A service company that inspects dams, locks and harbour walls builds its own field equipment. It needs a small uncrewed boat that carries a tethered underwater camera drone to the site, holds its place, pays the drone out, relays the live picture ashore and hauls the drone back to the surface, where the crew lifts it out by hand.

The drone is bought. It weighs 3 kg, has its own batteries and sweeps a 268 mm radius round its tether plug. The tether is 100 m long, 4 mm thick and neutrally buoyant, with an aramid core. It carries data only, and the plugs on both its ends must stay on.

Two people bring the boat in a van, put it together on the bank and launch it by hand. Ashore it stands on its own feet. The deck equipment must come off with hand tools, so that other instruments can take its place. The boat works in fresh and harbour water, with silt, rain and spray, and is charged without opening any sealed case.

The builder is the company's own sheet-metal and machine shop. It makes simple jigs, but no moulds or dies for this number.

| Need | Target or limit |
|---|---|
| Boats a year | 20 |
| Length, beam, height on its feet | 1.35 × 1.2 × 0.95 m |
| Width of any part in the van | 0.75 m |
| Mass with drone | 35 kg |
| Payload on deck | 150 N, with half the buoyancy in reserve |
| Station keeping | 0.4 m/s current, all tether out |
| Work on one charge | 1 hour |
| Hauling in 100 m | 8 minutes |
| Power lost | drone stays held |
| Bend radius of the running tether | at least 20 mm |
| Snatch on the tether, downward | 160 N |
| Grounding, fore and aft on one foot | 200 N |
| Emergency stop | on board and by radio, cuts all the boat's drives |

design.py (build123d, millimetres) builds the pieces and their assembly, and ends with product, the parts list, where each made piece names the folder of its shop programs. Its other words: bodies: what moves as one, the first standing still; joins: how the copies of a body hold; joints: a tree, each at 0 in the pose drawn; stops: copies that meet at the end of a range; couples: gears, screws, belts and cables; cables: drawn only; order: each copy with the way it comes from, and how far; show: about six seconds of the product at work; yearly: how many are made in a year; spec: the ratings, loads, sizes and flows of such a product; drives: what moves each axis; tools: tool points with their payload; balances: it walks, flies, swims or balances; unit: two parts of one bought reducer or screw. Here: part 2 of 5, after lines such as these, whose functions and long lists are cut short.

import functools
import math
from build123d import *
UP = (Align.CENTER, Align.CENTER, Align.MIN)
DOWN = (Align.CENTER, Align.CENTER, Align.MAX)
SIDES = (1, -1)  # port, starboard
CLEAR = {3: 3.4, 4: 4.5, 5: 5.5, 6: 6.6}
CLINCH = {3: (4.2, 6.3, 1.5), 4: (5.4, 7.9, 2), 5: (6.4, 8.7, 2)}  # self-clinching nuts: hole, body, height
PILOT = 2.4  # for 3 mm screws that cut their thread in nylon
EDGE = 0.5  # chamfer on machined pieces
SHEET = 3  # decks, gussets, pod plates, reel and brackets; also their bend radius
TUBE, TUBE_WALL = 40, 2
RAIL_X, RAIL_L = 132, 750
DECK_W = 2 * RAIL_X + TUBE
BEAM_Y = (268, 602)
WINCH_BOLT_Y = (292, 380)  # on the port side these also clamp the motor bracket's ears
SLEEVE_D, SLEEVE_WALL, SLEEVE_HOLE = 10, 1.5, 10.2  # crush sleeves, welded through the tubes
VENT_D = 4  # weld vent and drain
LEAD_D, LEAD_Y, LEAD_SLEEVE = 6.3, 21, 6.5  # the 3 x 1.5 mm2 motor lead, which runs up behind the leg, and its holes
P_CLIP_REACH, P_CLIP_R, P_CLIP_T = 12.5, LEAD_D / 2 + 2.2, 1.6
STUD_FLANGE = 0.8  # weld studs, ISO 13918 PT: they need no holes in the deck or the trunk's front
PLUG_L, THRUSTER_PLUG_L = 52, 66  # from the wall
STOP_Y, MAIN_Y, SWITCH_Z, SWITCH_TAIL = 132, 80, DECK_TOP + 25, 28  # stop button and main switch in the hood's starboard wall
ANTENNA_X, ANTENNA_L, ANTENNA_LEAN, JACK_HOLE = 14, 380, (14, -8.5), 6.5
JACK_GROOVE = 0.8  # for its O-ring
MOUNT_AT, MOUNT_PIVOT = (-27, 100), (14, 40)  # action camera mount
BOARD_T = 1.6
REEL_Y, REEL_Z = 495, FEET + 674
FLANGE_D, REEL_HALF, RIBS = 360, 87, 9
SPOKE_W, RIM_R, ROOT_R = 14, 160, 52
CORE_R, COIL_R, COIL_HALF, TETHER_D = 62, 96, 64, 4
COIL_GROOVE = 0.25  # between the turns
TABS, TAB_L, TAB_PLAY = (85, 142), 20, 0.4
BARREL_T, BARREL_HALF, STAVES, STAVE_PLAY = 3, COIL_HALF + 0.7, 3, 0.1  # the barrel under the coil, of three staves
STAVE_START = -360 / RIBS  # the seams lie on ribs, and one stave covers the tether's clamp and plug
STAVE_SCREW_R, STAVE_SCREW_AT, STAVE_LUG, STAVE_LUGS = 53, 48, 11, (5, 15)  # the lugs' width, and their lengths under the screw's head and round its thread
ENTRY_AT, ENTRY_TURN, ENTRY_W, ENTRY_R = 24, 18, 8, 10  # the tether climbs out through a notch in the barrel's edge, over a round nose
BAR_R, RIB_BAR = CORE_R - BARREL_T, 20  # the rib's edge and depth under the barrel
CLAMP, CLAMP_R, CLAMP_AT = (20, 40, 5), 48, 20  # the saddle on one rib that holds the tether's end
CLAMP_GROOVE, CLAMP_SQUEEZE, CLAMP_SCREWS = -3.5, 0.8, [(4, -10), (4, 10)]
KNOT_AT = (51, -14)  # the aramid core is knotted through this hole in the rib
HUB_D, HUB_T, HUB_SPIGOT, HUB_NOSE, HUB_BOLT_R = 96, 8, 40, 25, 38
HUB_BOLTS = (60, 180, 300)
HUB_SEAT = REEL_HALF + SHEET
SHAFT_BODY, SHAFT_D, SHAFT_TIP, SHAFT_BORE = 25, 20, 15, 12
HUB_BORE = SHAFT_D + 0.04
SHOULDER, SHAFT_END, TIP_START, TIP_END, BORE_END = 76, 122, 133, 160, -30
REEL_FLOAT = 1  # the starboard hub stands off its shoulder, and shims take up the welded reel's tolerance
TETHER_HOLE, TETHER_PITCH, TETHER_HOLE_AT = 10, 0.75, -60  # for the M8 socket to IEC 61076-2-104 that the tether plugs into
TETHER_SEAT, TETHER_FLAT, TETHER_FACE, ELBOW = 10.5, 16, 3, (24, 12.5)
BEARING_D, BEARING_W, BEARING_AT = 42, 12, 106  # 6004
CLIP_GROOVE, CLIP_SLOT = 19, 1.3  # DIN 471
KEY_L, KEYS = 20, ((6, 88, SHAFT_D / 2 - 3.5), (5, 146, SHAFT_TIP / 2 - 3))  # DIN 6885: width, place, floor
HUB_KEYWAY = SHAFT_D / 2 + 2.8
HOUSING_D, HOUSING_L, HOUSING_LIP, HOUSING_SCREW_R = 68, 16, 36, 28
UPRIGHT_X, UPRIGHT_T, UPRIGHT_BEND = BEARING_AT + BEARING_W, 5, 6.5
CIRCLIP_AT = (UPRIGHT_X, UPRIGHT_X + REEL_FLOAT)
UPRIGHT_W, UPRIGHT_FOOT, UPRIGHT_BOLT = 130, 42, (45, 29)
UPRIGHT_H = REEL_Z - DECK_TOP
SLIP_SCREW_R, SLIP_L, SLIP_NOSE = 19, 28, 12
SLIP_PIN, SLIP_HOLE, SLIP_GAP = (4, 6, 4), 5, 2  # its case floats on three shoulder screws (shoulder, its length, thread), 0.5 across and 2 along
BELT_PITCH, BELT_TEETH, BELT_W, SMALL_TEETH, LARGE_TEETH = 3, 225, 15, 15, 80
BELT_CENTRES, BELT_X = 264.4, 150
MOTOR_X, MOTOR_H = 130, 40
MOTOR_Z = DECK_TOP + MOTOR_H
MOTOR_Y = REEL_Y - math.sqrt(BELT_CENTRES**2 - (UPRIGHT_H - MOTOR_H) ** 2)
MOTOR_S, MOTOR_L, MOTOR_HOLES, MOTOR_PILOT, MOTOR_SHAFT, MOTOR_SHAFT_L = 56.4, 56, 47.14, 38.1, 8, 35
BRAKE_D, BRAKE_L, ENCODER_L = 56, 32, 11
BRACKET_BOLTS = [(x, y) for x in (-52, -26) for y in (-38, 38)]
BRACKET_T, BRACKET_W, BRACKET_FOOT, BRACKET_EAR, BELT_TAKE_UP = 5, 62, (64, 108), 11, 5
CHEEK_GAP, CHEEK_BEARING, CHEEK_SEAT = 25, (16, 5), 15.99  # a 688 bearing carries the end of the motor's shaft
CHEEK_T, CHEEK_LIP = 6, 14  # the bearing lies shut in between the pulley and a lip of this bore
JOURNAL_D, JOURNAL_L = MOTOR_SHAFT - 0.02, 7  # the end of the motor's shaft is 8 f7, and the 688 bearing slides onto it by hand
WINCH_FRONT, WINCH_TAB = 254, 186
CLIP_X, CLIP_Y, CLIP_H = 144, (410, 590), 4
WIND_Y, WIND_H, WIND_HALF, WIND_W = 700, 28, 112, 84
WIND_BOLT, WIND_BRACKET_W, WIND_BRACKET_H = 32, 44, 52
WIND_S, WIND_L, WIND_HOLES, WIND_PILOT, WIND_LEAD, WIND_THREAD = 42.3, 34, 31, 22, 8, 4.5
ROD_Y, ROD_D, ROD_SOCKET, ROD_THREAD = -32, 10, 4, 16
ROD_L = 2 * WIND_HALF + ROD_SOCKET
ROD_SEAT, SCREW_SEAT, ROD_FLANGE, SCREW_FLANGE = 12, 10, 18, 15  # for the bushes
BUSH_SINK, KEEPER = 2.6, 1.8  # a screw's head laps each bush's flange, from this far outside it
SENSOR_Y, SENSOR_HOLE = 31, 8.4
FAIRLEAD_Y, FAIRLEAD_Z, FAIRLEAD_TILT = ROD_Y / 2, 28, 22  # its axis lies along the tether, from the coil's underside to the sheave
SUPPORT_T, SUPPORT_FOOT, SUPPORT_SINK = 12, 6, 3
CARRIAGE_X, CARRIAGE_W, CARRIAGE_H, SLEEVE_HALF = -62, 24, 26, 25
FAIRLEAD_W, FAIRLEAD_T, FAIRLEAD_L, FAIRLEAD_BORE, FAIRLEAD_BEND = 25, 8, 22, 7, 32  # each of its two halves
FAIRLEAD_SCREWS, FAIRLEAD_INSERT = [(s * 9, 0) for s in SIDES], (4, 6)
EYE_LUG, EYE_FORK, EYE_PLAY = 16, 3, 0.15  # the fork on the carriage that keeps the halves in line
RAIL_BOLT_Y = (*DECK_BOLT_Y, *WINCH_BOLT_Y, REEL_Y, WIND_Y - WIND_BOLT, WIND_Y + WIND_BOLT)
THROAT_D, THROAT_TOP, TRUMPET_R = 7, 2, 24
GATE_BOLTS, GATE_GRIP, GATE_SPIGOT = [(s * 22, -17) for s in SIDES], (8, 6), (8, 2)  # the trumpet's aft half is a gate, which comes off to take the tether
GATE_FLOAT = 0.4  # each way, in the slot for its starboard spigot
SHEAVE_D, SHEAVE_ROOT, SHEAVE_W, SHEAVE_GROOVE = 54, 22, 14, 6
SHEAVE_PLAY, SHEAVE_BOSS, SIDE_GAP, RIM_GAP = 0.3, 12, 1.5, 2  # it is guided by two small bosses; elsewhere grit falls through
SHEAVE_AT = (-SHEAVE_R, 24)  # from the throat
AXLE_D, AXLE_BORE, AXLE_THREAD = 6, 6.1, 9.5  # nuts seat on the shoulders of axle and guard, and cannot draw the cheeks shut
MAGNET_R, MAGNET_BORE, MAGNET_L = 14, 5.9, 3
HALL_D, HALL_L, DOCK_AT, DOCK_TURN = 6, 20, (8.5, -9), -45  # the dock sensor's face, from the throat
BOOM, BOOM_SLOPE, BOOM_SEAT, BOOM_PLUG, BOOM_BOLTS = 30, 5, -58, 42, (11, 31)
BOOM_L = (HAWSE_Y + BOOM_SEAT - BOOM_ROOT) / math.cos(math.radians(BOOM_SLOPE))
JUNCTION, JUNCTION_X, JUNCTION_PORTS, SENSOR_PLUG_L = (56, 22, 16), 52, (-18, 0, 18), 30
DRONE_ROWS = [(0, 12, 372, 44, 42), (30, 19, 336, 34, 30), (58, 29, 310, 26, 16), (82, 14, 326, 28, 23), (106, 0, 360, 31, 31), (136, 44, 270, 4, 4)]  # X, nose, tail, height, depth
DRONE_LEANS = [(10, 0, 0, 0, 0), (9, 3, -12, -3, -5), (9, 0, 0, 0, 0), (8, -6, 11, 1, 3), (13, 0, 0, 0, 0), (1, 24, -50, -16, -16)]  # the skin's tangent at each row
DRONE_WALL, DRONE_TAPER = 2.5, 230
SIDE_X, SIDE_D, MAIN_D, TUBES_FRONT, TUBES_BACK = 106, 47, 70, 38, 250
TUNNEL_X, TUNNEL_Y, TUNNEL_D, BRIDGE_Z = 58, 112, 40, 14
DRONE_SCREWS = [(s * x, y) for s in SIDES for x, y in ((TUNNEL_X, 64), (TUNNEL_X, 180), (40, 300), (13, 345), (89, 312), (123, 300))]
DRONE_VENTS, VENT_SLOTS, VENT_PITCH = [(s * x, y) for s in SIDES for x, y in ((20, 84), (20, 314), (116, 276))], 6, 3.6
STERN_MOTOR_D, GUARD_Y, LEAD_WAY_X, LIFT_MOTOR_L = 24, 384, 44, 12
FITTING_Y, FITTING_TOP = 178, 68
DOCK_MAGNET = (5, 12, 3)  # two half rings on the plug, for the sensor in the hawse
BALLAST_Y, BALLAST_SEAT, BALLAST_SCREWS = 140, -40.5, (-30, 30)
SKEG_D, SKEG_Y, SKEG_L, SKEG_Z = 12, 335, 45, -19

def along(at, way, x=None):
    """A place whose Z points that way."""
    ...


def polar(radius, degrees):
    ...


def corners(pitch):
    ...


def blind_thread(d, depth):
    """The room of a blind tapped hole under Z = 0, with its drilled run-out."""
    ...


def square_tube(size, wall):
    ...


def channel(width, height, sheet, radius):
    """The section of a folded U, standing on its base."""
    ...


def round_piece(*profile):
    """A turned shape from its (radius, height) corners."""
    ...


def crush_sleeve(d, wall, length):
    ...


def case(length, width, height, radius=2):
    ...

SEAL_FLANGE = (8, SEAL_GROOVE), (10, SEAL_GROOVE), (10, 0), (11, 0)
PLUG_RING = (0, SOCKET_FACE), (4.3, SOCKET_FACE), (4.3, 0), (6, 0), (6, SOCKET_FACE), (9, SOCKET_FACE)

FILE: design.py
def make_plug(length=PLUG_L):
    return round_piece(*PLUG_RING, (9, 19), (8, 20), (8, 22), (9, 22), (9, length - 12), (5, length), (0, length))


def make_charge_cap():
    return round_piece(*PLUG_RING, (9, 15), (8, 16), (0, 16))


def switch_body(collar, face):
    return round_piece((0, -SWITCH_TAIL), (7.5, -SWITCH_TAIL), (7.5, -10), (8, -10), *SEAL_FLANGE, (11, collar - 1), (10, collar), (6.6, collar), (6.6, face), (0, face))


def make_main_switch():
    return switch_body(3, 2.5)


def stop_button():
    with BuildPart() as head:
        with Locations((0, 0, 13)):
            Cylinder(15, 14, align=UP)
        fillet(head.edges().group_by(Axis.Z)[-1], 7)
        with Locations((0, 0, 4)):
            Cylinder(6.55, 10, align=UP)
    return switch_body(5, 0), head.part


def make_antenna_jack():  # SMA, 1/4-36 thread
    with BuildPart() as jack:
        Cylinder(6.35 / 2, 11, align=UP)
        with BuildSketch():
            RegularPolygon(5, 6, major_radius=False)
        extrude(amount=-2)
        Cylinder(2, 10, align=DOWN)
        with Locations((0, 0, -JACK_GROOVE)):
            add(ring(6, 8.8, JACK_GROOVE), mode=Mode.SUBTRACT)
    return jack.part


def make_antenna():
    """It screws on along Z, and its whip stands along Y."""
    with BuildPart() as antenna:
        add(round_piece((6.35 / 2, 0), (6, 0), (6.5, 1), (6.5, 15), (5, 17), (0, 17), (0, 7), (6.35 / 2, 7)))
        with Locations(along((0, 4, 10), (0, 1, 0))):
            add(round_piece((0, 0), (5, 0), (5, 6), (6.8, 8), (6.8, 60), (6, 200), (4.8, 290), (2.6, ANTENNA_L - 5), (1.6, ANTENNA_L - 4), (0, ANTENNA_L - 4)))
    return antenna.part


def action_mount():
    pivot = (0, *MOUNT_PIVOT)
    with BuildPart() as mount:
        add(case(40, 50, 6, 8))
        with Locations((0, -4, 6)):
            add(case(32, 38, 6, 4))
        with BuildSketch(Plane.YZ):
            Polygon((-10, 12), (14, 12), (21, 30), (21, pivot[2]), (7, pivot[2]), (5, 24), align=None)
            with Locations(pivot[1:]):
                Circle(7.5)
        extrude(amount=8, both=True)
        with Locations(*[(s * 3.1, pivot[1], pivot[2]) for s in SIDES]):
            Box(3.2, 20, 18, mode=Mode.SUBTRACT)  # three fingers
        with Locations(along(pivot, (1, 0, 0))):
            Hole(2.5)
    with BuildPart() as screw:
        with Locations(along(pivot, (1, 0, 0))):
            add(round_piece((0, -11), (2.5, -11), (2.5, 8), (5.5, 8), (4.5, 36), (8, 40), (8, 50), (0, 51)))
    return mount.part, screw.part


# ---------------------------------------------------------------- winch

UPRIGHT_BOLTS = [(s * (UPRIGHT_X + UPRIGHT_T - UPRIGHT_BOLT[1]), REEL_Y + k * UPRIGHT_BOLT[0]) for s in SIDES for k in SIDES]
MOTOR_FEET = [(MOTOR_X + x, MOTOR_Y + y) for x, y in BRACKET_BOLTS]


def make_winch_deck():
    half, tab, bay = DECK_W / 2, BEAM_Y[1] + TUBE / 2 + 4, WIND_HALF - 8
    with BuildPart() as deck:
        with BuildSketch() as plate:
            Polygon((-half, WINCH_FRONT), (half, WINCH_FRONT), (half, tab), (WINCH_TAB, tab), (WINCH_TAB, RAIL_L), (bay, RAIL_L), (bay, tab), (-bay, tab),
                    (-bay, RAIL_L), (-half, RAIL_L), align=None)  # open astern, over the boom
            fillet(plate.vertices(), 3)
            with Locations((0, 485)):
                RectangleRounded(144, 180, 20, mode=Mode.SUBTRACT)
            with Locations(*[(s * RAIL_X, y) for s in SIDES for y in RAIL_BOLT_Y[2:]]):
                Circle(CLEAR[6] / 2, mode=Mode.SUBTRACT)
            with Locations(*MOTOR_FEET):
                Circle(CLEAR[5] / 2, mode=Mode.SUBTRACT)
            with Locations(*UPRIGHT_BOLTS):  # the uprights stand where the reel's bearings put them
                SlotCenterToCenter(2 * REEL_FLOAT, CLEAR[5], mode=Mode.SUBTRACT)
        extrude(amount=SHEET)
    return deck.part


def angle(long, short, sheet, radius):
    """The section of a folded L: its outer corner at the origin, the long leg along X."""
    with BuildSketch() as section:
        Polygon((0, 0), (long, 0), (long, sheet), (sheet, sheet), (sheet, short), (0, short), align=None)
        for corner, size in ((sheet, radius), (0, radius + sheet)):
            fillet(section.vertices().sort_by_distance((corner, corner, 0))[0], size)
    return section.sketch


HOUSING_SCREWS = [polar(HOUSING_SCREW_R, a) for a in range(45, 360, 90)]
SLIP_SCREWS = [polar(SLIP_SCREW_R, a) for a in range(90, 360, 120)]


def make_upright():
    """The bearing's axis is Z, and the foot is folded toward the reel."""
    bend, crown = UPRIGHT_T + UPRIGHT_BEND, HOUSING_D / 2 + 2
    knee = bend + 14 - UPRIGHT_H
    with BuildPart() as upright:
        extrude(Plane.YZ * Pos(-UPRIGHT_H, 0) * angle(bend + 14, UPRIGHT_FOOT, UPRIGHT_T, UPRIGHT_BEND), UPRIGHT_W / 2, both=True)
        with BuildSketch():
            Polygon((-UPRIGHT_W / 2, knee), (UPRIGHT_W / 2, knee), (crown, 0), (-crown, 0), align=None)
            Circle(crown)
            with BuildSketch(mode=Mode.SUBTRACT) as window:
                Polygon((-41, knee + 12), (41, knee + 12), (20, -50), (-20, -50), align=None)
                fillet(window.vertices(), 12)
            Circle(15, mode=Mode.SUBTRACT)  # its rim keeps the bearing's outer ring in
            with Locations(*HOUSING_SCREWS):
                Circle(CLEAR[4] / 2, mode=Mode.SUBTRACT)
            with Locations(*SLIP_SCREWS):
                Circle(1.5, mode=Mode.SUBTRACT)
        extrude(amount=UPRIGHT_T)
        with Locations(*[along((s * UPRIGHT_BOLT[0], -UPRIGHT_H, UPRIGHT_BOLT[1]), (0, -1, 0)) for s in SIDES]):
            Hole(CLINCH[5][0] / 2, UPRIGHT_T)
    return upright.part


def make_reel_flange():
    with BuildPart() as flange:
        with BuildSketch():
            Circle(FLANGE_D / 2)
            with BuildSketch(mode=Mode.SUBTRACT) as windows:
                Circle(RIM_R)
                Circle(ROOT_R, mode=Mode.SUBTRACT)
                with PolarLocations(RIM_R / 2, RIBS):
                    Rectangle(RIM_R + 10, SPOKE_W, mode=Mode.SUBTRACT)
                fillet(windows.vertices().filter_by(lambda v: math.hypot(v.X, v.Y) > COIL_R), 20)
                fillet(windows.vertices().filter_by(lambda v: math.hypot(v.X, v.Y) < CORE_R), 6)
            for radius in TABS:
                with PolarLocations(radius, RIBS):
                    Rectangle(TAB_L + TAB_PLAY, SHEET + TAB_PLAY, mode=Mode.SUBTRACT)
            Circle(HUB_SPIGOT / 2 + 0.15, mode=Mode.SUBTRACT)
            with Locations(*[polar(HUB_BOLT_R, a) for a in HUB_BOLTS]):
                Circle(CLINCH[5][0] / 2, mode=Mode.SUBTRACT)
        extrude(amount=SHEET)
    return flange.part


def make_reel_rib():
    """X is the radius: the bar carries the barrel, and its two horns guide the tether in."""
    horn, tip = COIL_HALF + 1, RIM_R + 4
    with BuildPart() as rib:
        with BuildSketch() as outline:
            Polygon((BAR_R - RIB_BAR, -REEL_HALF), (tip, -REEL_HALF), (tip, -horn - 2), (BAR_R, -horn), (BAR_R, horn), (tip, horn + 2), (tip, REEL_HALF), (BAR_R - RIB_BAR, REEL_HALF), align=None)
            fillet(outline.vertices().filter_by(lambda v: v.X > RIM_R and abs(v.Y) < REEL_HALF - 1), 18)
            with Locations(*[(radius, s * REEL_HALF) for radius in TABS for s in SIDES]):
                Rectangle(TAB_L, 2 * SHEET + 2)
            with Locations(KNOT_AT, *[(CLAMP_R + x, CLAMP_AT + y) for x, y in CLAMP_SCREWS]):
                Circle(CLEAR[4] / 2, mode=Mode.SUBTRACT)  # one rib takes the clamp for the tether's end
            with Locations(*[(STAVE_SCREW_R, s * STAVE_SCREW_AT) for s in SIDES]):
                Circle(CLEAR[3] / 2, mode=Mode.SUBTRACT)  # every third takes the barrel's screws
        extrude(amount=SHEET)
    return rib.part


STAVE_SCREWS = [along((STAVE_SCREW_R, SHEET / 2, s * STAVE_SCREW_AT), (0, 1, 0), (1, 0, 0)) for s in SIDES]  # on the rib's face


def make_barrel_stave():
    """A third of the barrel, from the rib on X to the third one on. Screws draw its lugs and its neighbours' against those ribs"""
    span, (head, threaded), nose = 360 / STAVES, STAVE_LUGS, ENTRY_AT - STAVE_START
    far = [Rot(0, 0, span) * place * Pos(0, 0, -SHEET) for place in STAVE_SCREWS]
    with BuildPart() as stave:
        Cylinder(CORE_R, 2 * BARREL_HALF)
        Hole(BAR_R + 0.02)
        for turn, way in ((0, 1), (span, -1)):
            split(bisect_by=Plane((0, 0, 0), z_dir=(*polar(1, turn + 90 * way), 0)).offset(STAVE_PLAY))
        for places, length, align in ((STAVE_SCREWS, head, UP), (far, threaded, DOWN)):
            with Locations(*places), Locations((1, 0, 0)):
                Box(STAVE_LUG + 0.5, STAVE_LUG, length, align=align)
        with Locations(*[place * Pos(0, 0, CORE_R) for place in STAVE_SCREWS]):
            CounterBoreHole(CLEAR[3] / 2, 3.1, CORE_R - head, CORE_R)
        with Locations(*far):
            Hole(PILOT / 2, threaded - 2)
        with BuildSketch(Plane.XY.offset(BARREL_HALF)):  # the tether's notch
            Polygon((0, 0), polar(2 * CORE_R, nose - ENTRY_TURN), polar(2 * CORE_R, nose), align=None)
        extrude(amount=-ENTRY_W, mode=Mode.SUBTRACT)
        with Locations((*polar(CORE_R - ENTRY_R - 0.1, nose), BARREL_HALF)):
            Cylinder(ENTRY_R, ENTRY_W + 2, align=DOWN)
    return stave.part


def make_tether_clamp():
    """Its groove is a fifth shallower than the tether, which it squeezes against the rib"""
    with BuildPart() as clamp:
        Box(*CLAMP, align=UP)
        with BuildSketch(Plane.XZ):
            with Locations((CLAMP_GROOVE, 0)):
                SlotOverall(2 * (TETHER_D - CLAMP_SQUEEZE), TETHER_D, rotation=90)
        extrude(amount=CLAMP[1], both=True, mode=Mode.SUBTRACT)
        with Locations(*CLAMP_SCREWS):
            Hole(CLEAR[4] / 2)
    return clamp.part


M8_MOUTH = (0, -0.5), (2.7, -0.5), (2.7, -7), (4, -7), (4, 0)  # M8 connectors to IEC 61076-2-104; they meet at Z = 0
M8_RING = (0, 0), (2.8, 0), (2.8, -6.5), (4, -6.5), (4, 0), (5, 0)


def make_shaft_socket():
    return round_piece(*M8_MOUTH, (6.5, 0), (6.5, -TETHER_FACE), (TETHER_HOLE / 2, -TETHER_FACE), (TETHER_HOLE / 2, -10), (3, -10), (3, -13), (0, -13))


def make_shaft_plug():
    with BuildPart() as plug:
        add(round_piece(*M8_RING, (5, 5), (6.2, 5), (6.2, ELBOW[1] + 5), (5, ELBOW[1] + 6.2), (0, ELBOW[1] + 6.2)))
        with Locations(along((0, 0, ELBOW[1]), (1, 0, 0))):
            Cone(5.5, 4, ELBOW[0], align=UP)
    return plug.part


def make_tether_coil():
    turns, core = round(2 * COIL_HALF / TETHER_D), CORE_R + 0.05
    edges = [(COIL_R - COIL_GROOVE, k * TETHER_D - COIL_HALF) for k in range(turns + 1)]
    with BuildPart() as coil:
        with BuildSketch(Plane.XZ):
            with BuildLine():
                Polyline(edges[-1], (core, COIL_HALF), (core, -COIL_HALF), edges[0])
                for low, high in zip(edges, edges[1:]):
                    ThreePointArc(low, (COIL_R, low[1] + TETHER_D / 2), high)
            make_face()
        revolve(axis=Axis.Z)
    return coil.part


def make_reel_hub():
    with BuildPart() as hub:
        Cylinder(HUB_D / 2, HUB_T, align=UP)
        Cylinder(HUB_NOSE / 2, BEARING_AT - HUB_SEAT, align=UP)
        Cylinder(HUB_SPIGOT / 2, HUB_SEAT - SHOULDER, align=DOWN)
        Hole(HUB_BORE / 2)
        chamfer(hub.edges().group_by(Axis.Z)[0], EDGE)
        Box(HUB_KEYWAY, KEYS[0][0], 60, align=(Align.MIN, Align.CENTER, Align.CENTER), mode=Mode.SUBTRACT)
        with Locations(*[polar(HUB_BOLT_R, a) for a in HUB_BOLTS]):
            Hole(CLEAR[5] / 2)
    return hub.part


def make_reel_shaft():
    with BuildPart() as shaft:
        with Locations((0, 0, SHOULDER)):
            Cylinder(SHAFT_BODY / 2, 2 * SHOULDER - REEL_FLOAT, align=DOWN)
        with Locations((0, 0, -SHAFT_END)):
            Cylinder(SHAFT_D / 2, SHAFT_END + TIP_START, align=UP)
        Cylinder(SHAFT_TIP / 2, TIP_END, align=UP)
        ends = shaft.edges().group_by(Axis.Z)
        chamfer(ends[0] + ends[-1] + shaft.edges().filter_by(GeomType.CIRCLE).filter_by(lambda e: e.radius == SHAFT_D / 2).sort_by(Axis.Z)[-1:], EDGE)
        with BuildSketch(Plane.XZ):  # circlip grooves
            with Locations(*[(CLIP_GROOVE / 2 + 1, s * (at + CLIP_SLOT / 2)) for s, at in zip(SIDES, CIRCLIP_AT)]):
                Rectangle(2, CLIP_SLOT)
        revolve(axis=Axis.Z, mode=Mode.SUBTRACT)
        with Locations(along((0, 0, -SHAFT_END), (0, 0, -1))):
            Hole(SHAFT_BORE / 2, SHAFT_END + BORE_END)
        with Locations(along((TETHER_SEAT, 0, TETHER_HOLE_AT), (1, 0, 0))):
            Box(TETHER_FLAT, TETHER_FLAT, SHAFT_BODY, align=UP, mode=Mode.SUBTRACT)
            Hole(TETHER_HOLE / 2, TETHER_SEAT)
        for width, place, floor in KEYS:
            with BuildSketch(Plane((floor, 0, place), (0, 0, 1), (1, 0, 0))):
                SlotOverall(KEY_L, width)
            extrude(amount=width, mode=Mode.SUBTRACT)
    return shaft.part


def make_bearing_housing():
    with BuildPart() as housing:
        Cylinder(HOUSING_D / 2, HOUSING_L, align=DOWN)
        CounterBoreHole(HOUSING_LIP / 2, BEARING_D / 2, BEARING_W)
        chamfer(housing.edges().group_by(Axis.Z)[-1] + housing.edges().group_by(Axis.Z)[0].sort_by(SortBy.RADIUS)[-1:], EDGE)
        with Locations(*HOUSING_SCREWS):
            Hole(2)
    return housing.part


CHEEK_POSTS, MOTOR_CLINCH = corners(MOTOR_HOLES)[1:], corners(MOTOR_HOLES)[0]  # the belt leaves over the fourth corner


def make_motor_bracket():
    """The motor's flange lies on X = 0. Two rail bolts clamp its ears beside the wall, and its slots tension the belt."""
    (long, wide), fold, relief = BRACKET_FOOT, -UPRIGHT_BEND - 2, BRACKET_W / 2 + 4
    with BuildPart() as bracket:
        extrude(Plane((BRACKET_T, 0, 0), (-1, 0, 0), (0, 1, 0)) * angle(long, MOTOR_H + BRACKET_W / 2, BRACKET_T, UPRIGHT_BEND), BRACKET_W / 2, both=True)
        with BuildSketch() as foot:
            Polygon((-long, -wide / 2), (BRACKET_EAR, -wide / 2), (BRACKET_EAR, -relief), (fold, -relief), (fold, relief), (BRACKET_EAR, relief), (BRACKET_EAR, wide / 2),
                    (-long, wide / 2), align=None)
            fillet(foot.vertices(), 2)
        extrude(amount=BRACKET_T)
        with BuildSketch():
            for places, hole in ((BRACKET_BOLTS, CLEAR[5]), ([(RAIL_X - MOTOR_X, y - MOTOR_Y) for y in WINCH_BOLT_Y], CLEAR[6])):
                with Locations(*places):
                    SlotCenterToCenter(BELT_TAKE_UP, hole, rotation=90)
        extrude(amount=BRACKET_T, mode=Mode.SUBTRACT)
        with BuildSketch(Plane.YZ):
            with Locations((0, MOTOR_H)):
                Circle(MOTOR_PILOT / 2 + 0.15)
                for places, hole in ((CHEEK_POSTS, CLEAR[5]), ([MOTOR_CLINCH], CLINCH[5][0])):
                    with Locations(*places):
                        Circle(hole / 2)
        extrude(amount=BRACKET_T, mode=Mode.SUBTRACT)
    return bracket.part


def cheek_blank():
    with BuildPart() as blank:
        with BuildSketch() as plate:
            Polygon(CHEEK_POSTS[0], CHEEK_POSTS[1], CHEEK_POSTS[2], align=None)
            offset(amount=8)
            Circle(CHEEK_BEARING[0] / 2 + 6)
            fillet(plate.vertices().sort_by_distance((0, 0, 0))[:2], 5)
            Circle(CHEEK_LIP / 2, mode=Mode.SUBTRACT)
            with Locations(*CHEEK_POSTS):
                Circle(CLEAR[5] / 2, mode=Mode.SUBTRACT)
        extrude(amount=CHEEK_T)
    return blank.part


def make_motor_cheek():
    """It finds its place on the motor's shaft before its screws are tightened."""
    with BuildPart() as cheek:
        add(cheek_blank())
        Cylinder(CHEEK_SEAT / 2, CHEEK_BEARING[1], align=UP, mode=Mode.SUBTRACT)
    return cheek.part


def motor_block(size, top, length, corner, bore):
    with BuildPart() as block:
        with Locations((0, 0, top)):
            Box(size, size, length, align=DOWN)
        chamfer(block.edges().filter_by(Axis.Z), corner)
        Hole(bore / 2)
    return block.part

def winch_motor():
    """End caps, stator, rotor, brake, brake disc and encoder."""
    bore, brake, encoder = MOTOR_SHAFT + 0.1, -MOTOR_L - BRAKE_L, -MOTOR_L - BRAKE_L - ENCODER_L
    with BuildPart() as reliefs:
        with PolarLocations(MOTOR_HOLES / math.sqrt(2) + 5, 4, start_angle=45):
            with Locations((0, 0, -5)):
                Box(19.6, 9.6, MOTOR_L, align=DOWN)
    with BuildPart() as caps:
        add(motor_block(MOTOR_S, 0, 5, 4, bore))
        add(motor_block(MOTOR_S, 14 - MOTOR_L, 14, 4, bore))
        add(round_piece((bore / 2, 0), (MOTOR_PILOT / 2, 0), (MOTOR_PILOT / 2, 1.6), (bore / 2, 1.6)))
        add(reliefs.part, mode=Mode.SUBTRACT)
        with Locations(*corners(MOTOR_HOLES)):
            Hole(2.55)
    stator = motor_block(MOTOR_S, -5, MOTOR_L - 19, 4, 39) - reliefs.part
    with BuildPart() as rotor:
        shaft, journal, step = MOTOR_SHAFT / 2, JOURNAL_D / 2, MOTOR_SHAFT_L - JOURNAL_L
        add(round_piece((0, encoder + 3), (shaft, encoder + 3), (shaft, 14.2 - MOTOR_L), (19.2, 14.2 - MOTOR_L), (19.2, -5.2), (shaft, -5.2), (shaft, step),
                        (journal, step), (journal, MOTOR_SHAFT_L - 0.4), (journal - 0.4, MOTOR_SHAFT_L), (0, MOTOR_SHAFT_L)))
        with Locations((shaft - 0.5, 0, 4)):
            Box(2, 8, MOTOR_SHAFT_L - 10, align=(Align.MIN, Align.CENTER, Align.MIN), mode=Mode.SUBTRACT)  # flat for the set screw
    housing = round_piece((BRAKE_D / 2, -MOTOR_L), (BRAKE_D / 2 - 2, -MOTOR_L), (BRAKE_D / 2 - 2, -MOTOR_L - 5.4), (5, -MOTOR_L - 5.4), (5, brake), (BRAKE_D / 2, brake))
    disc = round_piece((shaft, -MOTOR_L - 0.2), (20, -MOTOR_L - 0.2), (20, -MOTOR_L - 5.2), (shaft, -MOTOR_L - 5.2))
    reader = round_piece((5, brake), (16, brake), (16, encoder + 1), (15, encoder), (0, encoder), (0, encoder + 2), (5, encoder + 2))
    return caps.part, stator, rotor.part, housing, disc, reader


def pitch_radius(teeth):
    return teeth * BELT_PITCH / (2 * math.pi)


BELT_LEAN = math.asin((pitch_radius(SMALL_TEETH) - pitch_radius(LARGE_TEETH)) / BELT_CENTRES)
BELT_RUN = BELT_CENTRES * math.cos(BELT_LEAN)
BELT_RISE = math.asin((REEL_Z - MOTOR_Z) / BELT_CENTRES)
BELT_PHASE = (BELT_RUN + pitch_radius(LARGE_TEETH) * (BELT_RISE - BELT_LEAN)) % BELT_PITCH  # a tooth lies over the keyway
PULLEY_FACE, PULLEY_RIM = BELT_W + 1.4, 1.2
PULLEY_SCREWS = {0: MOTOR_SHAFT / 2 - 0.5, -90: MOTOR_SHAFT / 2}  # one on the flat, one on the round


def pulley(teeth, bore, hub, start, screws, flanged):
    """The belt's middle is at Z = 0, and the hub starts below it; its M4 set screws stand at these angles."""
    outside, low = pitch_radius(teeth) - 0.38, -PULLEY_FACE / 2 - PULLEY_RIM
    with BuildPart() as wheel:
        with BuildSketch():
            Circle(outside)
            with PolarLocations(outside, teeth):
                SlotOverall(2.56, 2, mode=Mode.SUBTRACT)
        extrude(amount=PULLEY_FACE / 2, both=True)
        if flanged:
            with Locations((0, 0, low), (0, 0, PULLEY_FACE / 2)):
                Cylinder(outside + 2.8, PULLEY_RIM, align=UP)
        with Locations((0, 0, start)):
            Cylinder(hub / 2, -PULLEY_FACE / 2 - start, align=UP)
        Hole(bore / 2)
        with Locations(*[along((*polar(hub / 2, a), (low + start) / 2), (*polar(1, a), 0)) for a in screws]):
            Hole(2, hub / 2)
    return wheel.part


def make_motor_pulley():
    return pulley(SMALL_TEETH, MOTOR_SHAFT + 0.02, 18, -15.6, PULLEY_SCREWS, True)


def make_reel_pulley():
    with BuildPart() as wheel:
        add(pulley(LARGE_TEETH, SHAFT_TIP + 0.02, 32, TIP_START - BELT_X, [0], False), rotation=(0, 0, 180))
        Box(SHAFT_TIP / 2 + 2.3, KEYS[1][0], 60, align=(Align.MIN, Align.CENTER, Align.CENTER), mode=Mode.SUBTRACT)
    return wheel.part


def belt_point(s, out):
    """The point s along the belt's pitch line and out from it; the motor's pulley is at the origin, the reel's on X."""
    small, large, lean = pitch_radius(SMALL_TEETH), pitch_radius(LARGE_TEETH), BELT_LEAN
    wrap = large * (math.pi - 2 * lean)
    if s < BELT_RUN:
        return (small + out) * math.sin(lean) + s * math.cos(lean), (small + out) * math.cos(lean) - s * math.sin(lean)
    if s < BELT_RUN + wrap:
        turn = math.pi / 2 - lean - (s - BELT_RUN) / large
        return BELT_CENTRES + (large + out) * math.cos(turn), (large + out) * math.sin(turn)
    s -= BELT_RUN + wrap
    if s < BELT_RUN:
        return BELT_CENTRES + (large + out) * math.sin(lean) - s * math.cos(lean), -(large + out) * math.cos(lean) - s * math.sin(lean)
    turn = lean - math.pi / 2 - (s - BELT_RUN) / small
    return (small + out) * math.cos(turn), (small + out) * math.sin(turn)


def make_belt():
    tooth = ((-1, -0.38), (-0.5, -1.4), (0.5, -1.4), (1, -0.38))
    top, far = belt_point(0, 0.8), belt_point(BELT_RUN, 0.8)
    with BuildPart() as belt:
        with BuildSketch():
            with BuildLine():
                Line(top, far)
                ThreePointArc(far, (BELT_CENTRES + pitch_radius(LARGE_TEETH) + 0.8, 0), (far[0], -far[1]))
                Line((far[0], -far[1]), (top[0], -top[1]))
                ThreePointArc((top[0], -top[1]), (-pitch_radius(SMALL_TEETH) - 0.8, 0), top)
            make_face()
            Polygon(*[belt_point(BELT_PHASE + k * BELT_PITCH + s, out) for k in range(BELT_TEETH) for s, out in tooth][::-1], align=None, mode=Mode.SUBTRACT)
        extrude(amount=BELT_W / 2, both=True)
    return belt.part


def slip_ring():
    """Its rotor is fast in the shaft. Its case follows the shaft's run-out, and three loose shoulder screws only keep it from turning"""
    nose = SHAFT_BORE / 2 - 0.05
    with BuildPart() as capsule:
        add(round_piece((4.05, 0), (22.5, 0), (22.5, 2), (11, 2), (11, SLIP_L - 1), (10, SLIP_L), (0, SLIP_L), (0, 20.2), (4.05, 20.2)))
        with Locations(*SLIP_SCREWS):
            Hole(SLIP_HOLE / 2)
    rotor = round_piece((0, -SLIP_NOSE), (nose - 0.5, -SLIP_NOSE), (nose, 1 - SLIP_NOSE), (nose, -0.5), (4, -0.5), (4, 20), (0, 20))
    return capsule.part, rotor


def make_cable_clip(height=CLIP_H, bore=5.2):
    with BuildPart() as clip:
        add(case(12, 14, 2 * height))
        with Locations(along((0, 0, height), (0, 1, 0))):
            Hole(bore / 2)
    return clip.part


def make_p_clip():  # the lead runs along Y
    with BuildPart() as clip:
        with BuildSketch(Plane.XZ):
            Rectangle(P_CLIP_REACH + 6.5, P_CLIP_T, align=(Align.MIN, Align.MIN))
            with Locations((0, P_CLIP_R)):
                Circle(P_CLIP_R)
                Circle(LEAD_D / 2, mode=Mode.SUBTRACT)
        extrude(amount=6, both=True)
        with Locations((P_CLIP_REACH, 0, 0)):
            Hole(3.2)
    return clip.part


# ---------------------------------------------------------------- level wind

WIND_SCREWS = [(y, WIND_H + z) for y, z in corners(WIND_HOLES)]


SUPPORT_KEEPER = along((0, SCREW_FLANGE / 2 + KEEPER, WIND_H), (1, 0, 0))
BUSH_ENDS = [along((s * (SLEEVE_HALF - BUSH_SINK), ROD_Y, 0), (s, 0, 0), (0, -1, 1)) for s in SIDES]  # the outer faces of the carriage's bushes
KEEPER_AT = Pos(ROD_FLANGE / 2 + KEEPER, 0)
EYE_AT = along((0, FAIRLEAD_Y, FAIRLEAD_Z), (0, *polar(1, -FAIRLEAD_TILT)), (1, 0, 0))  # Z points aft along the tether, and Y down
EYE_PARTING = EYE_AT * Rot(90, 0, 0)  # between the fairlead's halves; Z points up, and Y aft


def make_wind_bracket():
    """Its wall on X = 0 carries the motor, and the outer wall guards it."""
    with BuildPart() as bracket:
        extrude(Plane.XZ * Pos(WIND_BRACKET_W / 2, 0) * channel(WIND_BRACKET_W, WIND_BRACKET_H, SHEET, SHEET), WIND_W / 2, both=True)
        with Locations(*[(RAIL_X - WIND_HALF, s * WIND_BOLT, SHEET) for s in SIDES]):
            Hole(CLEAR[6] / 2, SHEET)
        with BuildSketch(Plane.YZ):
            with Locations((0, WIND_H + 20)):
                SlotCenterToCenter(40, WIND_PILOT + 0.4, rotation=90)
            for places, hole in ((WIND_SCREWS, CLEAR[3]), ([(ROD_Y, WIND_H)], CLEAR[5]), ([(SENSOR_Y, WIND_H)], SENSOR_HOLE)):
                with Locations(*places):
                    Circle(hole / 2)
        extrude(amount=SHEET, mode=Mode.SUBTRACT)
        with BuildSketch(Plane.YZ.offset(WIND_BRACKET_W)):
            with Locations(*[(s * 20, WIND_H + 4) for s in SIDES]):
                RectangleRounded(32, 26, 5)
        extrude(amount=-SHEET, mode=Mode.SUBTRACT)
    return bracket.part


def make_wind_support():
    """Its face toward the carriage lies on X = 0."""
    with BuildPart() as support:
        with BuildSketch(Plane.YZ) as wall:
            Rectangle(WIND_W, WIND_H + 14, align=(Align.CENTER, Align.MIN))
            fillet(wall.vertices().group_by(Axis.Y)[-1], 8)
        extrude(amount=-SUPPORT_T)
        Box(TUBE - 4, WIND_W, SUPPORT_FOOT, align=(Align.MAX, Align.CENTER, Align.MIN))
        with Locations(*[(WIND_HALF - RAIL_X, s * WIND_BOLT, 0) for s in SIDES]):
            Hole(SLEEVE_D / 2 + 0.2)  # metal sleeves take the bolts' pull
        with Locations(along((0, 0, WIND_H), (1, 0, 0))):
            CounterBoreHole(SCREW_SEAT / 2, SCREW_FLANGE / 2 + 0.2, 1)
        with Locations(SUPPORT_KEEPER):
            Hole(PILOT / 2, SUPPORT_T)
        with Locations(along((0, ROD_Y, WIND_H), (1, 0, 0))):
            CounterBoreHole(CLEAR[5] / 2, ROD_D / 2 + 0.2, ROD_SOCKET)
        with Locations(along((-SUPPORT_T, ROD_Y, WIND_H), (-1, 0, 0))):
            Hole(5.2, SUPPORT_SINK)
    return support.part


def make_support_sleeve():
    return crush_sleeve(SLEEVE_D, SLEEVE_WALL, SUPPORT_FOOT)


def make_guide_rod():
    with BuildPart() as rod:
        Cylinder(ROD_D / 2, ROD_L)
        chamfer(rod.edges().filter_by(GeomType.CIRCLE), EDGE)
        with Locations(*[along((0, 0, s * ROD_L / 2), (0, 0, s)) for s in SIDES]):
            add(blind_thread(5, ROD_THREAD), mode=Mode.SUBTRACT)
    return rod.part


def make_carriage():
    """The lead screw runs along X."""
    with BuildPart() as carriage:
        with BuildSketch():
            with Locations((0, (ROD_Y + SENSOR_Y + 7) / 2)):
                RectangleRounded(CARRIAGE_W, SENSOR_Y + 7 - ROD_Y, 3)
        extrude(amount=CARRIAGE_H / 2, both=True)
        with BuildSketch(Plane.YZ):
            with Locations((ROD_Y, 0)):
                RectangleRounded(CARRIAGE_H, CARRIAGE_H, 3)
        extrude(amount=SLEEVE_HALF, both=True)
        with BuildSketch(Plane.YZ):  # the tail falls away under the tether
            Polygon((8, CARRIAGE_H / 2), (SENSOR_Y + 8, 4), (SENSOR_Y + 8, CARRIAGE_H / 2), align=None)
        extrude(amount=CARRIAGE_W, both=True, mode=Mode.SUBTRACT)
        with BuildSketch(Plane(EYE_AT)):  # the fairlead's fork
            inner = FAIRLEAD_W / 2 + EYE_PLAY
            Polygon((inner + EYE_FORK, FAIRLEAD_Z - 5), (0, FAIRLEAD_Z - 5), (0, FAIRLEAD_T), (inner, FAIRLEAD_T), (inner, -EYE_FORK), (inner + 1, -EYE_FORK - 1),
                    (inner + EYE_FORK, -EYE_FORK - 1), align=None)
            mirror(about=Plane.YZ)
        extrude(amount=EYE_LUG / 2, both=True, dir=Plane(EYE_AT).z_dir)
        with Locations(*[end * Pos(0, 0, BUSH_SINK) for end in BUSH_ENDS]):
            CounterBoreHole(ROD_SEAT / 2, ROD_FLANGE / 2 + 0.2, BUSH_SINK + 1, SLEEVE_HALF)
            with Locations(KEEPER_AT):
                CounterBoreHole(PILOT / 2, 3.1, BUSH_SINK, BUSH_SINK + 11)
        with Locations(along((-CARRIAGE_W / 2, 0, 0), (-1, 0, 0), (0, 1, 0))):
            Hole(5.3)
            with GridLocations(0, 16, 1, 2):
                Hole(PILOT / 2, 12)
        with Locations(*[EYE_PARTING * Pos(x, y, -FAIRLEAD_T) for x, y in FAIRLEAD_SCREWS]):
            Hole(FAIRLEAD_INSERT[0] / 2, FAIRLEAD_INSERT[1] + 5)
        with Locations(along((CARRIAGE_W / 2, SENSOR_Y, 0), (1, 0, 0))):
            Hole(3.1, 3)  # for the home magnet
    return carriage.part


FAIRLEAD_MOUTH = FAIRLEAD_BORE / 2 + FAIRLEAD_BEND - math.sqrt(FAIRLEAD_BEND**2 - FAIRLEAD_L**2 / 4)


def make_fairlead():
    """One of two like halves, which close round the tether at Z = 0. The bore along Y is one arc from mouth to mouth."""
    end = FAIRLEAD_L / 2
    with BuildPart() as half:
        Box(FAIRLEAD_W, FAIRLEAD_L, FAIRLEAD_T, align=DOWN)
        with BuildSketch(Plane.YZ):
            with BuildLine():
                Polyline((-end, FAIRLEAD_MOUTH), (-end, 0), (end, 0), (end, FAIRLEAD_MOUTH))
                ThreePointArc((end, FAIRLEAD_MOUTH), (0, FAIRLEAD_BORE / 2), (-end, FAIRLEAD_MOUTH))
            make_face()
        revolve(axis=Axis.Y, mode=Mode.SUBTRACT)
        with Locations(*FAIRLEAD_SCREWS):
            Hole(CLEAR[3] / 2)
    return half.part


WIND_SCREW_L = 2 * WIND_HALF + SHEET + SUPPORT_T + 1


def wind_motor():
    """End caps, stator, lead screw and nut; the nut's flange seats on Z = 0."""
    with BuildPart() as caps:
        add(motor_block(WIND_S, 0, 8, 4.5, 8.1))
        add(motor_block(WIND_S, 9 - WIND_L, 9, 4.5, 8.1))
        add(round_piece((4.05, 0), (WIND_PILOT / 2, 0), (WIND_PILOT / 2, 2), (4.05, 2)))
        with Locations(*corners(WIND_HOLES)):
            Hole(1.5, WIND_THREAD)
    stator = motor_block(WIND_S, -8, WIND_L - 17, 4.5, 26)
    screw = round_piece((0, 2 - WIND_L), (4, 2 - WIND_L), (4, 9.2 - WIND_L), (12.7, 9.2 - WIND_L), (12.7, -8.2), (4, -8.2), (4, WIND_SCREW_L - 0.8), (3.2, WIND_SCREW_L), (0, WIND_SCREW_L))
    with BuildPart() as nut:
        add(round_piece((4.05, -10), (5.1, -10), (5.1, 0), (11, 0), (11, 3.5), (5.1, 3.5), (5.1, 5), (4.05, 5)))
        with PolarLocations(8, 4):
            Hole(1.75)
    return caps.part, stator, screw, nut.part


def make_home_sensor():
    with BuildPart() as sensor:
        with Locations((0, 0, 10)):
            Cylinder(4, 24, align=DOWN)
        with BuildSketch():
            RegularPolygon(6.5, 6, major_radius=False)
        extrude(amount=4)
    return sensor.part


# ---------------------------------------------------------------- stern boom

BOOM_END = along((0, BOOM_SEAT, SHEAVE_AT[1]), (0, *polar(1, 180 - BOOM_SLOPE)), (1, 0, 0))  # from the throat; Z points forward along the boom, and Y up
GUARD_AT = tuple(a + b for a, b in zip(SHEAVE_AT, polar((SHEAVE_D + AXLE_D) / 2 + SIDE_GAP, 55)))  # a shoulder screw like the axle keeps a slack tether in the groove
HALL_SEATS = [along((SHEAVE_W / 2 + SIDE_GAP, SHEAVE_AT[0] - MAGNET_R, SHEAVE_AT[1]), (1, 0, 0)), Rot(0, 0, DOCK_TURN) * along((DOCK_AT[0], 0, DOCK_AT[1]), (1, 0, 0))]
GATE_SEATS = [along((x, 0, z), (0, 1, 0), (1, 0, 0)) for x, z in GATE_BOLTS]  # on the parting


def make_boom():
    with BuildPart() as boom:
        extrude(square_tube(BOOM, TUBE_WALL), BOOM_L + BOOM)
        split(bisect_by=Plane((0, 0, BOOM_L), z_dir=(0, *polar(1, 90 + BOOM_SLOPE))), keep=Keep.BOTTOM)
        with Locations(*[along((0, 0, z), (1, 0, 0)) for z in BOOM_BOLTS]):
            Hole(CLEAR[5] / 2)
        with Locations(along((0, -BOOM / 2, BOOM_PLUG + VENT_D), (0, -1, 0))):
            Hole(VENT_D / 2, BOOM / 2)
    return boom.part


def half_trumpet(side):
    """The aft (1) or forward (-1) half of the throat and its R24 mouth, which lets the tether leave in any direction."""
    mouth = THROAT_D / 2 + TRUMPET_R
    top, rim, skirt = mouth - math.sqrt(TRUMPET_R**2 - THROAT_TOP**2), mouth + 4.5, 6 - TRUMPET_R
    with BuildPart() as trumpet:
        with BuildSketch(Plane.XZ) as section:
            with BuildLine():
                Polyline((top, THROAT_TOP), (rim + skirt - THROAT_TOP, THROAT_TOP), (rim, skirt), (rim, -TRUMPET_R), (mouth, -TRUMPET_R))
                RadiusArc((top, THROAT_TOP), (mouth, -TRUMPET_R), -TRUMPET_R)
            make_face()
            fillet(section.vertices().group_by(Axis.X)[-1].sort_by(Axis.Y)[0], 4)
        revolve(axis=Axis((0, 0, 0), (0, 0, side)), revolution_arc=180)
    return trumpet.part


def make_hawse():
    """The sheave turns the tether down into the throat. Its slot is open above and below, so that water and silt run off down the trumpet's back"""
    plug, inner, root = BOOM - 2 * TUBE_WALL - 0.4, SHEAVE_W / 2 + SIDE_GAP, -8
    recess, recess_depth = GATE_SPIGOT[0] + 0.2, GATE_SPIGOT[1] + 0.3
    with BuildPart() as hawse:
        with BuildSketch(Plane.YZ):  # the cheeks
            with Locations(SHEAVE_AT):
                Circle(SHEAVE_D / 2 + 3)
            with Locations(GUARD_AT):
                Circle(7)
            Polygon((SHEAVE_AT[0], root + 3), (SHEAVE_AT[0] + 6, root), (0, root), (0, SHEAVE_AT[1]), SHEAVE_AT, align=None)
        extrude(amount=BOOM / 2, both=True)
        Box(2 * inner, 8 * BOOM, 8 * BOOM, mode=Mode.SUBTRACT)
        add(half_trumpet(-1))
        with Locations(BOOM_END):
            Box(BOOM, BOOM, 14, align=DOWN)
            Box(plug, plug, BOOM_PLUG, align=UP)
        chamfer(hawse.faces().sort_by(Axis.Y)[0].edges(), 1)
        with Locations(*HALL_SEATS):
            Cylinder(HALL_D / 2 + 2.5, HALL_L - 4, align=UP)
            Cylinder(HALL_D / 2 + 0.1, 2 * HALL_L, align=UP, mode=Mode.SUBTRACT)
        with BuildSketch(Plane.YZ):  # the sheave drops in from above
            with Locations((SHEAVE_AT[0], SHEAVE_AT[1] + BOOM)):
                SlotCenterToCenter(2 * BOOM, SHEAVE_D + 2 * RIM_GAP, rotation=90)
        extrude(amount=inner, both=True, mode=Mode.SUBTRACT)
        with Locations(*[along((s * inner, *SHEAVE_AT), (-s, 0, 0)) for s in SIDES]):
            Cone(SHEAVE_BOSS / 2 + 1, SHEAVE_BOSS / 2, SIDE_GAP - SHEAVE_PLAY, align=UP)
        with Locations(*[along((0, *at), (1, 0, 0)) for at in (SHEAVE_AT, GUARD_AT)]):
            Hole(AXLE_BORE / 2)
        with Locations(*[BOOM_END * along((0, 0, z), (1, 0, 0)) for z in BOOM_BOLTS]):
            Hole(CLEAR[5] / 2)
        with Locations(BOOM_END * Pos(0, 0, BOOM_PLUG)):
            Hole(8, BOOM_PLUG)
        with Locations(*GATE_SEATS):
            CounterBoreHole(CLEAR[4] / 2, recess / 2, recess_depth, GATE_GRIP[1])
        with BuildSketch(Plane(GATE_SEATS[1])):  # the port spigot locates the gate, and this one only keeps it from turning
            SlotCenterToCenter(2 * GATE_FLOAT, recess)
        extrude(amount=-recess_depth, mode=Mode.SUBTRACT)
        with BuildSketch(*[Plane(seat).offset(-GATE_GRIP[1]) for seat in GATE_SEATS]):  # pockets that hold the nuts
            RegularPolygon(LOCK_NUTS[4][0] / 2 + 0.1, 6, major_radius=False)
        extrude(amount=-TRUMPET_R, mode=Mode.SUBTRACT)
    return hawse.part


def make_hawse_gate():
    """The trumpet's aft half; two spigots keep it in line with the other"""
    with BuildPart() as gate:
        add(half_trumpet(1))
        with Locations(*GATE_SEATS):
            Cylinder(GATE_SPIGOT[0] / 2, GATE_SPIGOT[1], align=DOWN)
        chamfer(gate.edges().group_by(Axis.Y)[0], EDGE)
        with Locations(*[seat * Pos(0, 0, BOOM) for seat in GATE_SEATS]):
            CounterBoreHole(CLEAR[4] / 2, 4, BOOM - GATE_GRIP[0], 2 * BOOM)
    return gate.part


MAGNET_SEATS = [Pos(s * MAGNET_R, 0, SHEAVE_W / 2) for s in SIDES]


def make_sheave():
    """Its two magnets tell the length paid out; it stands still when the tether is slack"""
    pocket, drilled, floor = MAGNET_BORE / 2, MAGNET_BORE / 2 - 0.1, MAGNET_L + 0.5
    with BuildPart() as sheave:
        Cylinder(SHEAVE_D / 2, SHEAVE_W)
        Torus(SHEAVE_ROOT + SHEAVE_GROOVE, SHEAVE_GROOVE, mode=Mode.SUBTRACT)
        Hole(AXLE_BORE / 2)
        with Locations(*MAGNET_SEATS):
            add(round_piece((0, 0), (pocket, 0), (pocket, -MAGNET_L), (drilled, -MAGNET_L), (drilled, -floor), (0, -floor - 0.6 * drilled)), mode=Mode.SUBTRACT)
    return sheave.part


def make_dock_magnet():
    with BuildPart() as magnet:
        add(ring(*DOCK_MAGNET))
        split(bisect_by=Plane.YZ.offset(0.1))
    return magnet.part


def make_junction():
    with BuildPart() as junction:
        add(case(*JUNCTION))
        with Locations(*[(x, 0, JUNCTION[2]) for x in JUNCTION_PORTS]):
            add(round_piece((0, 0), *M8_MOUTH), mode=Mode.SUBTRACT)
    return junction.part


def make_sensor_plug():
    return round_piece(*M8_RING, (5, SENSOR_PLUG_L - 8), (2.5, SENSOR_PLUG_L), (0, SENSOR_PLUG_L))


# ---------------------------------------------------------------- camera drone, a bought unit


def drone_section(side, wall, x, nose, tail, height, depth):
    """The handles of a lengthwise section: a round bow, a straight back and a tapering stern."""
    x -= math.copysign(wall * max(abs(x) - SIDE_X, 0) / (DRONE_ROWS[-1][0] - SIDE_X), x)
    nose, tail, base = nose + 2 * wall, tail - 4 * wall, -side * wall
    top = side * ((height if side > 0 else depth) - wall)
    return [(x, nose, base), (x, nose, 0.6 * top), (x, nose + 12, top), (x, nose + 30, top),
            (x, DRONE_TAPER, top), (x, 0.4 * DRONE_TAPER + 0.6 * tail, top), (x, tail, 0.5 * top), (x, tail, base)]


def drone_body(side, wall=0):
    """The upper (1) or lower (-1) half of the drone's skin; with a wall, the room inside it."""
    rows = [[size + k * lean for size, lean in zip(*pair)] for pair in zip(DRONE_ROWS, DRONE_LEANS) for k in (-1, 0, 1)][1:-1]
    net = [drone_section(side, wall, *row) for row in [(-x, *rest) for x, *rest in rows[:0:-1]] + rows]
    strips, flanks = [net[k:k + 4] for k in range(0, len(net) - 1, 3)], (net[0], net[-1])
    skin = [Face.make_bezier_surface([section[a:b] for section in strip]) for strip in strips for a, b in ((0, 4), (3, 5), (4, 8))]
    ends = [Face(Wire([Edge.make_bezier(*p[:4]), Edge.make_line(*p[3:5]), Edge.make_bezier(*p[4:]), Edge.make_line(p[-1], p[0])])) for p in flanks]
    rim = [Edge.make_bezier(*[section[k] for section in strip]) for strip in strips for k in (0, -1)] + [Edge.make_line(p[0], p[-1]) for p in flanks]
    return Solid(Shell([*skin, *ends, Face(Wire(rim))])).fix()


def lengthwise(x, y, z=0):
    return along((x, y, z), (0, 1, 0), (1, 0, 0))


def drone_shell(side):
    tunnels = [(s * TUNNEL_X, TUNNEL_Y, 0) for s in SIDES]
    with BuildPart() as room:
        add(drone_body(side, DRONE_WALL))
        with Locations(*DRONE_SCREWS):
            Cylinder(4.5, 100, mode=Mode.SUBTRACT)
        with Locations((0, 152, 0), (0, 208, 0)):
            Box(240, 2, 100, mode=Mode.SUBTRACT)  # ribs that saddle the three tubes
        if side < 0:
            with Locations(*tunnels):
                Cylinder(TUNNEL_D / 2 + 2, 100, mode=Mode.SUBTRACT)
    with BuildPart() as shell:
        add(drone_body(side))
        add(room.part, mode=Mode.SUBTRACT)
        for x, size, start, end in [(0, MAIN_D + 2.2, -10, TUBES_FRONT), (0, MAIN_D, 140, 220)] + [
                (s * SIDE_X, *cut) for s in SIDES for cut in ((28.2, -10, 30), (SIDE_D, 140, 220), (STERN_MOTOR_D + 0.1, 310, 400))]:
            with Locations(lengthwise(x, start)):
                Cylinder(size / 2, end - start, align=UP, mode=Mode.SUBTRACT)
        with Locations(*[lengthwise(s * LEAD_WAY_X, 140) for s in SIDES]):
            Box(10, 16, 80, align=UP, mode=Mode.SUBTRACT)  # ways for the leads
        with BuildSketch():  # vents, which flood the shell and drain it
            with Locations(*DRONE_VENTS):
                with GridLocations(0, VENT_PITCH, 1, VENT_SLOTS):
                    Rectangle(12, 1.6)
        extrude(amount=side * 60, mode=Mode.SUBTRACT)
        if side > 0:
            with BuildSketch():  # three-spoked grilles and the tether's entry
                with Locations(*[place[:2] for place in tunnels]):
                    Circle(TUNNEL_D / 2)
                    with PolarLocations(TUNNEL_D / 4, 3, start_angle=90):
                        Rectangle(TUNNEL_D / 2 + 2, 3, mode=Mode.SUBTRACT)
                with Locations((0, FITTING_Y)):
                    Circle(7.1)
            extrude(amount=60, mode=Mode.SUBTRACT)
            with Locations(*DRONE_SCREWS):
                Cylinder(1.5, 10, align=UP, mode=Mode.SUBTRACT)
        else:
            with Locations(*tunnels):
                Cylinder(TUNNEL_D / 2 + 2, BRIDGE_Z, align=UP)
                Hole(TUNNEL_D / 2)
            with Locations(*[along((x, y, -40), (0, 0, -1)) for x, y in DRONE_SCREWS]):
                CounterBoreHole(CLEAR[3] / 2, 3.1, 36, 40)
            with Locations(lengthwise(0, SKEG_Y, SKEG_Z)):
                Cylinder(SKEG_D / 2, SKEG_L, align=UP, mode=Mode.SUBTRACT)
            with BuildSketch(Plane.XY.offset(BALLAST_SEAT)):
                with Locations((0, BALLAST_Y)):
                    Ellipse(10.2, 48.2)
            extrude(amount=-10, mode=Mode.SUBTRACT)
    return shell.part


def make_drone_guard():
    with BuildPart() as strut:
        with BuildSketch(Plane.XZ):
            Polygon((13, -20), (27, 0.5), (26, 4), (13, -11), align=None)
        extrude(amount=1.5, both=True)
    with BuildPart() as cage:
        add(round_piece((25.5, 0), (27, -1), (28.5, 2), (27.5, 26), (25.5, 26)))
        add(ring(STERN_MOTOR_D, 28, 10, -20))
        with PolarLocations(0, 3, start_angle=90):
            add(strut.part)
            with Locations(along((28.6, 0, 5), (1, 0, 0))):  # a sunk screw's head over each strut
                CounterBoreHole(0.9, 2.2, 0.7, 1.6)
    with BuildPart() as guard:
        with BuildSketch(Plane.XY.offset(-2.5)):  # the stern wing
            Polygon((-80, GUARD_Y + 4), (-30, GUARD_Y), (0, GUARD_Y - 11), (30, GUARD_Y), (80, GUARD_Y + 4), (80, GUARD_Y + 24), (30, GUARD_Y + 22), (0, GUARD_Y + 12),
                    (-30, GUARD_Y + 22), (-80, GUARD_Y + 24), align=None)
        extrude(amount=5, dir=(0, 0, 1))
        with Locations(*[lengthwise(s * SIDE_X, GUARD_Y) for s in SIDES]):
            add(cage.part)
    return guard.part


def drone_propeller(diameter):
    """Its shaft runs into the motor below Z = 0."""
    with BuildPart() as prop:
        add(round_piece((0, -8), (1.5, -8), (1.5, 0.2), (5.5, 0.2), (5.5, 9), (2, 13), (0, 13)))
        with BuildSketch(Plane((0, 0, 5.5), (1, 0, 0), (0, -0.4, 1))):
            with Locations((diameter / 4 + 1, 0)):
                Ellipse(diameter / 4 - 1, diameter / 6)
        blade = extrude(amount=0.7, both=True, mode=Mode.PRIVATE)
        with PolarLocations(0, 3):
            add(blade)
    return prop.part


def make_drone_bridge():
    with BuildPart() as bridge:
        with BuildSketch():
            SlotOverall(TUNNEL_D + 24, 7, rotation=90)
            Circle(11)
        extrude(amount=3)
    return bridge.part


@functools.cache
def drone_pieces():
    """The turned pieces stand along Z, which points aft from the lamps."""
    main, side, front, back = MAIN_D / 2, SIDE_D / 2, TUBES_FRONT, TUBES_BACK
    with BuildPart() as cap:
        with BuildSketch(Plane.XZ):
            with BuildLine():
                Polyline((main + 1, 16), (main + 1, front), (main - 2, front), (main - 2, front + 10), (main - 5, front + 10), (main - 5, 16), (17, 0), (17, -8), (20, -13))
                RadiusArc((20, -13), (main + 1, 16), -34)
            make_face()
        revolve(axis=Axis.Z)
    with BuildPart() as ballast:
        with BuildSketch():
            Ellipse(10, 48)
        with BuildSketch(Plane.XY.offset(-6)):
            Ellipse(6, 42)
        loft()
        with Locations(*[along((0, y, -6), (0, 0, -1)) for y in BALLAST_SCREWS]):
            Hole(3.1, 3)
            add(Pos(0, 0, -3) * button_screw(3, 2))
    with BuildPart() as card:
        with Locations((0, 0, (front + back) / 2 + 8)):
            Box(2 * main - 4.1, BOARD_T, 160)
        with Locations(*[(0, -4, z) for z in (100, 150, 200)]):
            Box(30, 7, 30)
    return {
        "cap": cap.part, "ballast": ballast.part, "board": card.part,
        "port": round_piece((0, -6), (17, -6), (17, -2), (0, -2)),
        "camera": round_piece((0, 2), (8, 2), (8, 22), (12, 22), (12, 36), (main - 5, 36), (main - 5, 39), (0, 39)),
        "main tube": round_piece((main - 2, front), (main, front), (main, back), (main - 2, back)),
        "main end": round_piece((0, back - 8), (main - 2, back - 8), (main - 2, back), (main - 1, back), (main - 8, back + 8), (0, back + 8)),
        "side tube": round_piece((side - 2, front), (side, front), (side, back), (side - 2, back)),
        "side end": round_piece((0, back - 8), (side - 2, back - 8), (side - 2, back), (side - 1, back), (side - 8, back + 10), (0, back + 10)),
        "lamp cap": round_piece((11.5, 0), (14, 0), (14, 20), (side - 1, front), (side - 2, front), (side - 2, front + 8), (0, front + 8), (0, 12), (4, 12), (11.5, 3)),
        "lamp": round_piece((0, 0.5), (11.5, 0.5), (11.5, 3), (4, 12), (0, 12)),
        "battery": round_piece((0, front + 8), (side - 2.2, front + 8), (side - 2.2, back - 50), (0, back - 50)),
        "stern motor": round_piece((0, -54), (8, -54), (STERN_MOTOR_D / 2, -46), (STERN_MOTOR_D / 2, 0), (1.55, 0), (1.55, -8.2), (0, -8.2)),
        "lift motor": round_piece((0, -LIFT_MOTOR_L), (10, -LIFT_MOTOR_L), (10, 0), (1.55, 0), (1.55, -8.2), (0, -8.2)),
        "skeg": round_piece((0, 0), (SKEG_D / 2, 0), (SKEG_D / 2, SKEG_L - 1), (SKEG_D / 2 - 1, SKEG_L), (2, SKEG_L), (2, SKEG_L - 3), (0, SKEG_L - 3)),
        "fitting": round_piece((0, main), (7, main), (7, 46), (8.5, 46), (8.5, 58), (4, FITTING_TOP), (0, FITTING_TOP)),
    }


# ---------------------------------------------------------------- standard parts

CAP_HEADS = {3: (5.5, 3), 4: (7, 4), 5: (8.5, 5), 6: (10, 6)}
BUTTON_HEADS = {3: (5.7, 1.65), 4: (7.6, 2.2), 5: (9.5, 2.75), 6: (10.5, 3.3)}
LOCK_NUTS = {4: (7, 3.2, 5), 5: (8, 4.7, 6.2), 6: (10, 5.2, 7)}


def headed(d, length, key, *head):
    with BuildPart() as screw:
        add(round_piece((0, -length), (0.38 * d, -length), (d / 2, 0.12 * d - length), (d / 2, 0), *head, (0, head[-1][1])))
        with BuildSketch(Plane.XY.offset(head[-1][1])):
            RegularPolygon(key / 2, 6, major_radius=False)
        extrude(amount=-0.5 * head[-1][1], mode=Mode.SUBTRACT)
    return screw.part


@functools.cache
def cap_screw(d, length):  # ISO 4762
    across, high = CAP_HEADS[d]
    return headed(d, length, 0.8 * d, (across / 2, 0), (across / 2, 0.9 * high), (0.45 * across, high))


@functools.cache
def button_screw(d, length):  # ISO 7380
    across, high = BUTTON_HEADS[d]
    return headed(d, length, 0.6 * d, (across / 2, 0), (across / 2, 0.15 * high), (0.45 * across, 0.4 * high), (0.22 * across, high))


@functools.cache
def shoulder_screw(d, length, thread_l):  # ISO 7379; its thread is one size under its shoulder
    head, high, core, tip = 0.75 * d + 0.5, 0.75 * d, (d - 1) / 2, -length - thread_l
    with BuildPart() as screw:
        add(headed(d, length + 0.12 * d, d / 2, (head, 0), (head, high - 0.5), (head - 0.5, high)))
        split(bisect_by=Plane.XY.offset(-length))
        add(round_piece((0, -length), (core, -length), (core, tip + 0.5), (core - 0.5, tip), (0, tip)))
    return screw.part


@functools.cache
def tapping_screw(length):  # ISO 7049, 2.9 mm
    return round_piece((0, -length), (0.3, -length), (1.45, 2.3 - length), (1.45, 0), (2.75, 0), (2.75, 1.4), (1.8, 2.4), (0, 2.4))


def set_screw(d, length):  # ISO 4026
    return round_piece((0, -length), (0.38 * d, -length), (d / 2, 0.12 * d - length), (d / 2, 0), (0.25 * d, 0), (0.25 * d, -0.4 * length), (0, -0.4 * length))


def hexagon(across, high, bore):
    with BuildPart() as nut:
        with BuildSketch():
            RegularPolygon(across / 2, 6, major_radius=False)
            Circle(bore / 2, mode=Mode.SUBTRACT)
        extrude(amount=high)
    return nut.part


@functools.cache
def lock_nut(d):  # ISO 10511
    across, body, high = LOCK_NUTS[d]
    return hexagon(across, body, d) + round_piece((d / 2, body), (0.47 * across, body), (0.4 * across, high), (d / 2, high))


def ring(bore, outside, high, start=0):
    return round_piece((bore / 2, start), (outside / 2, start), (outside / 2, start + high), (bore / 2, start + high))


def weld_stud(d, length):  # ISO 13918 PT
    flange = d / 2 + 0.75
    return round_piece((0, 0), (flange, 0), (flange, STUD_FLANGE), (d / 2, STUD_FLANGE), (d / 2, length - 0.12 * d), (0.38 * d, length), (0, length))
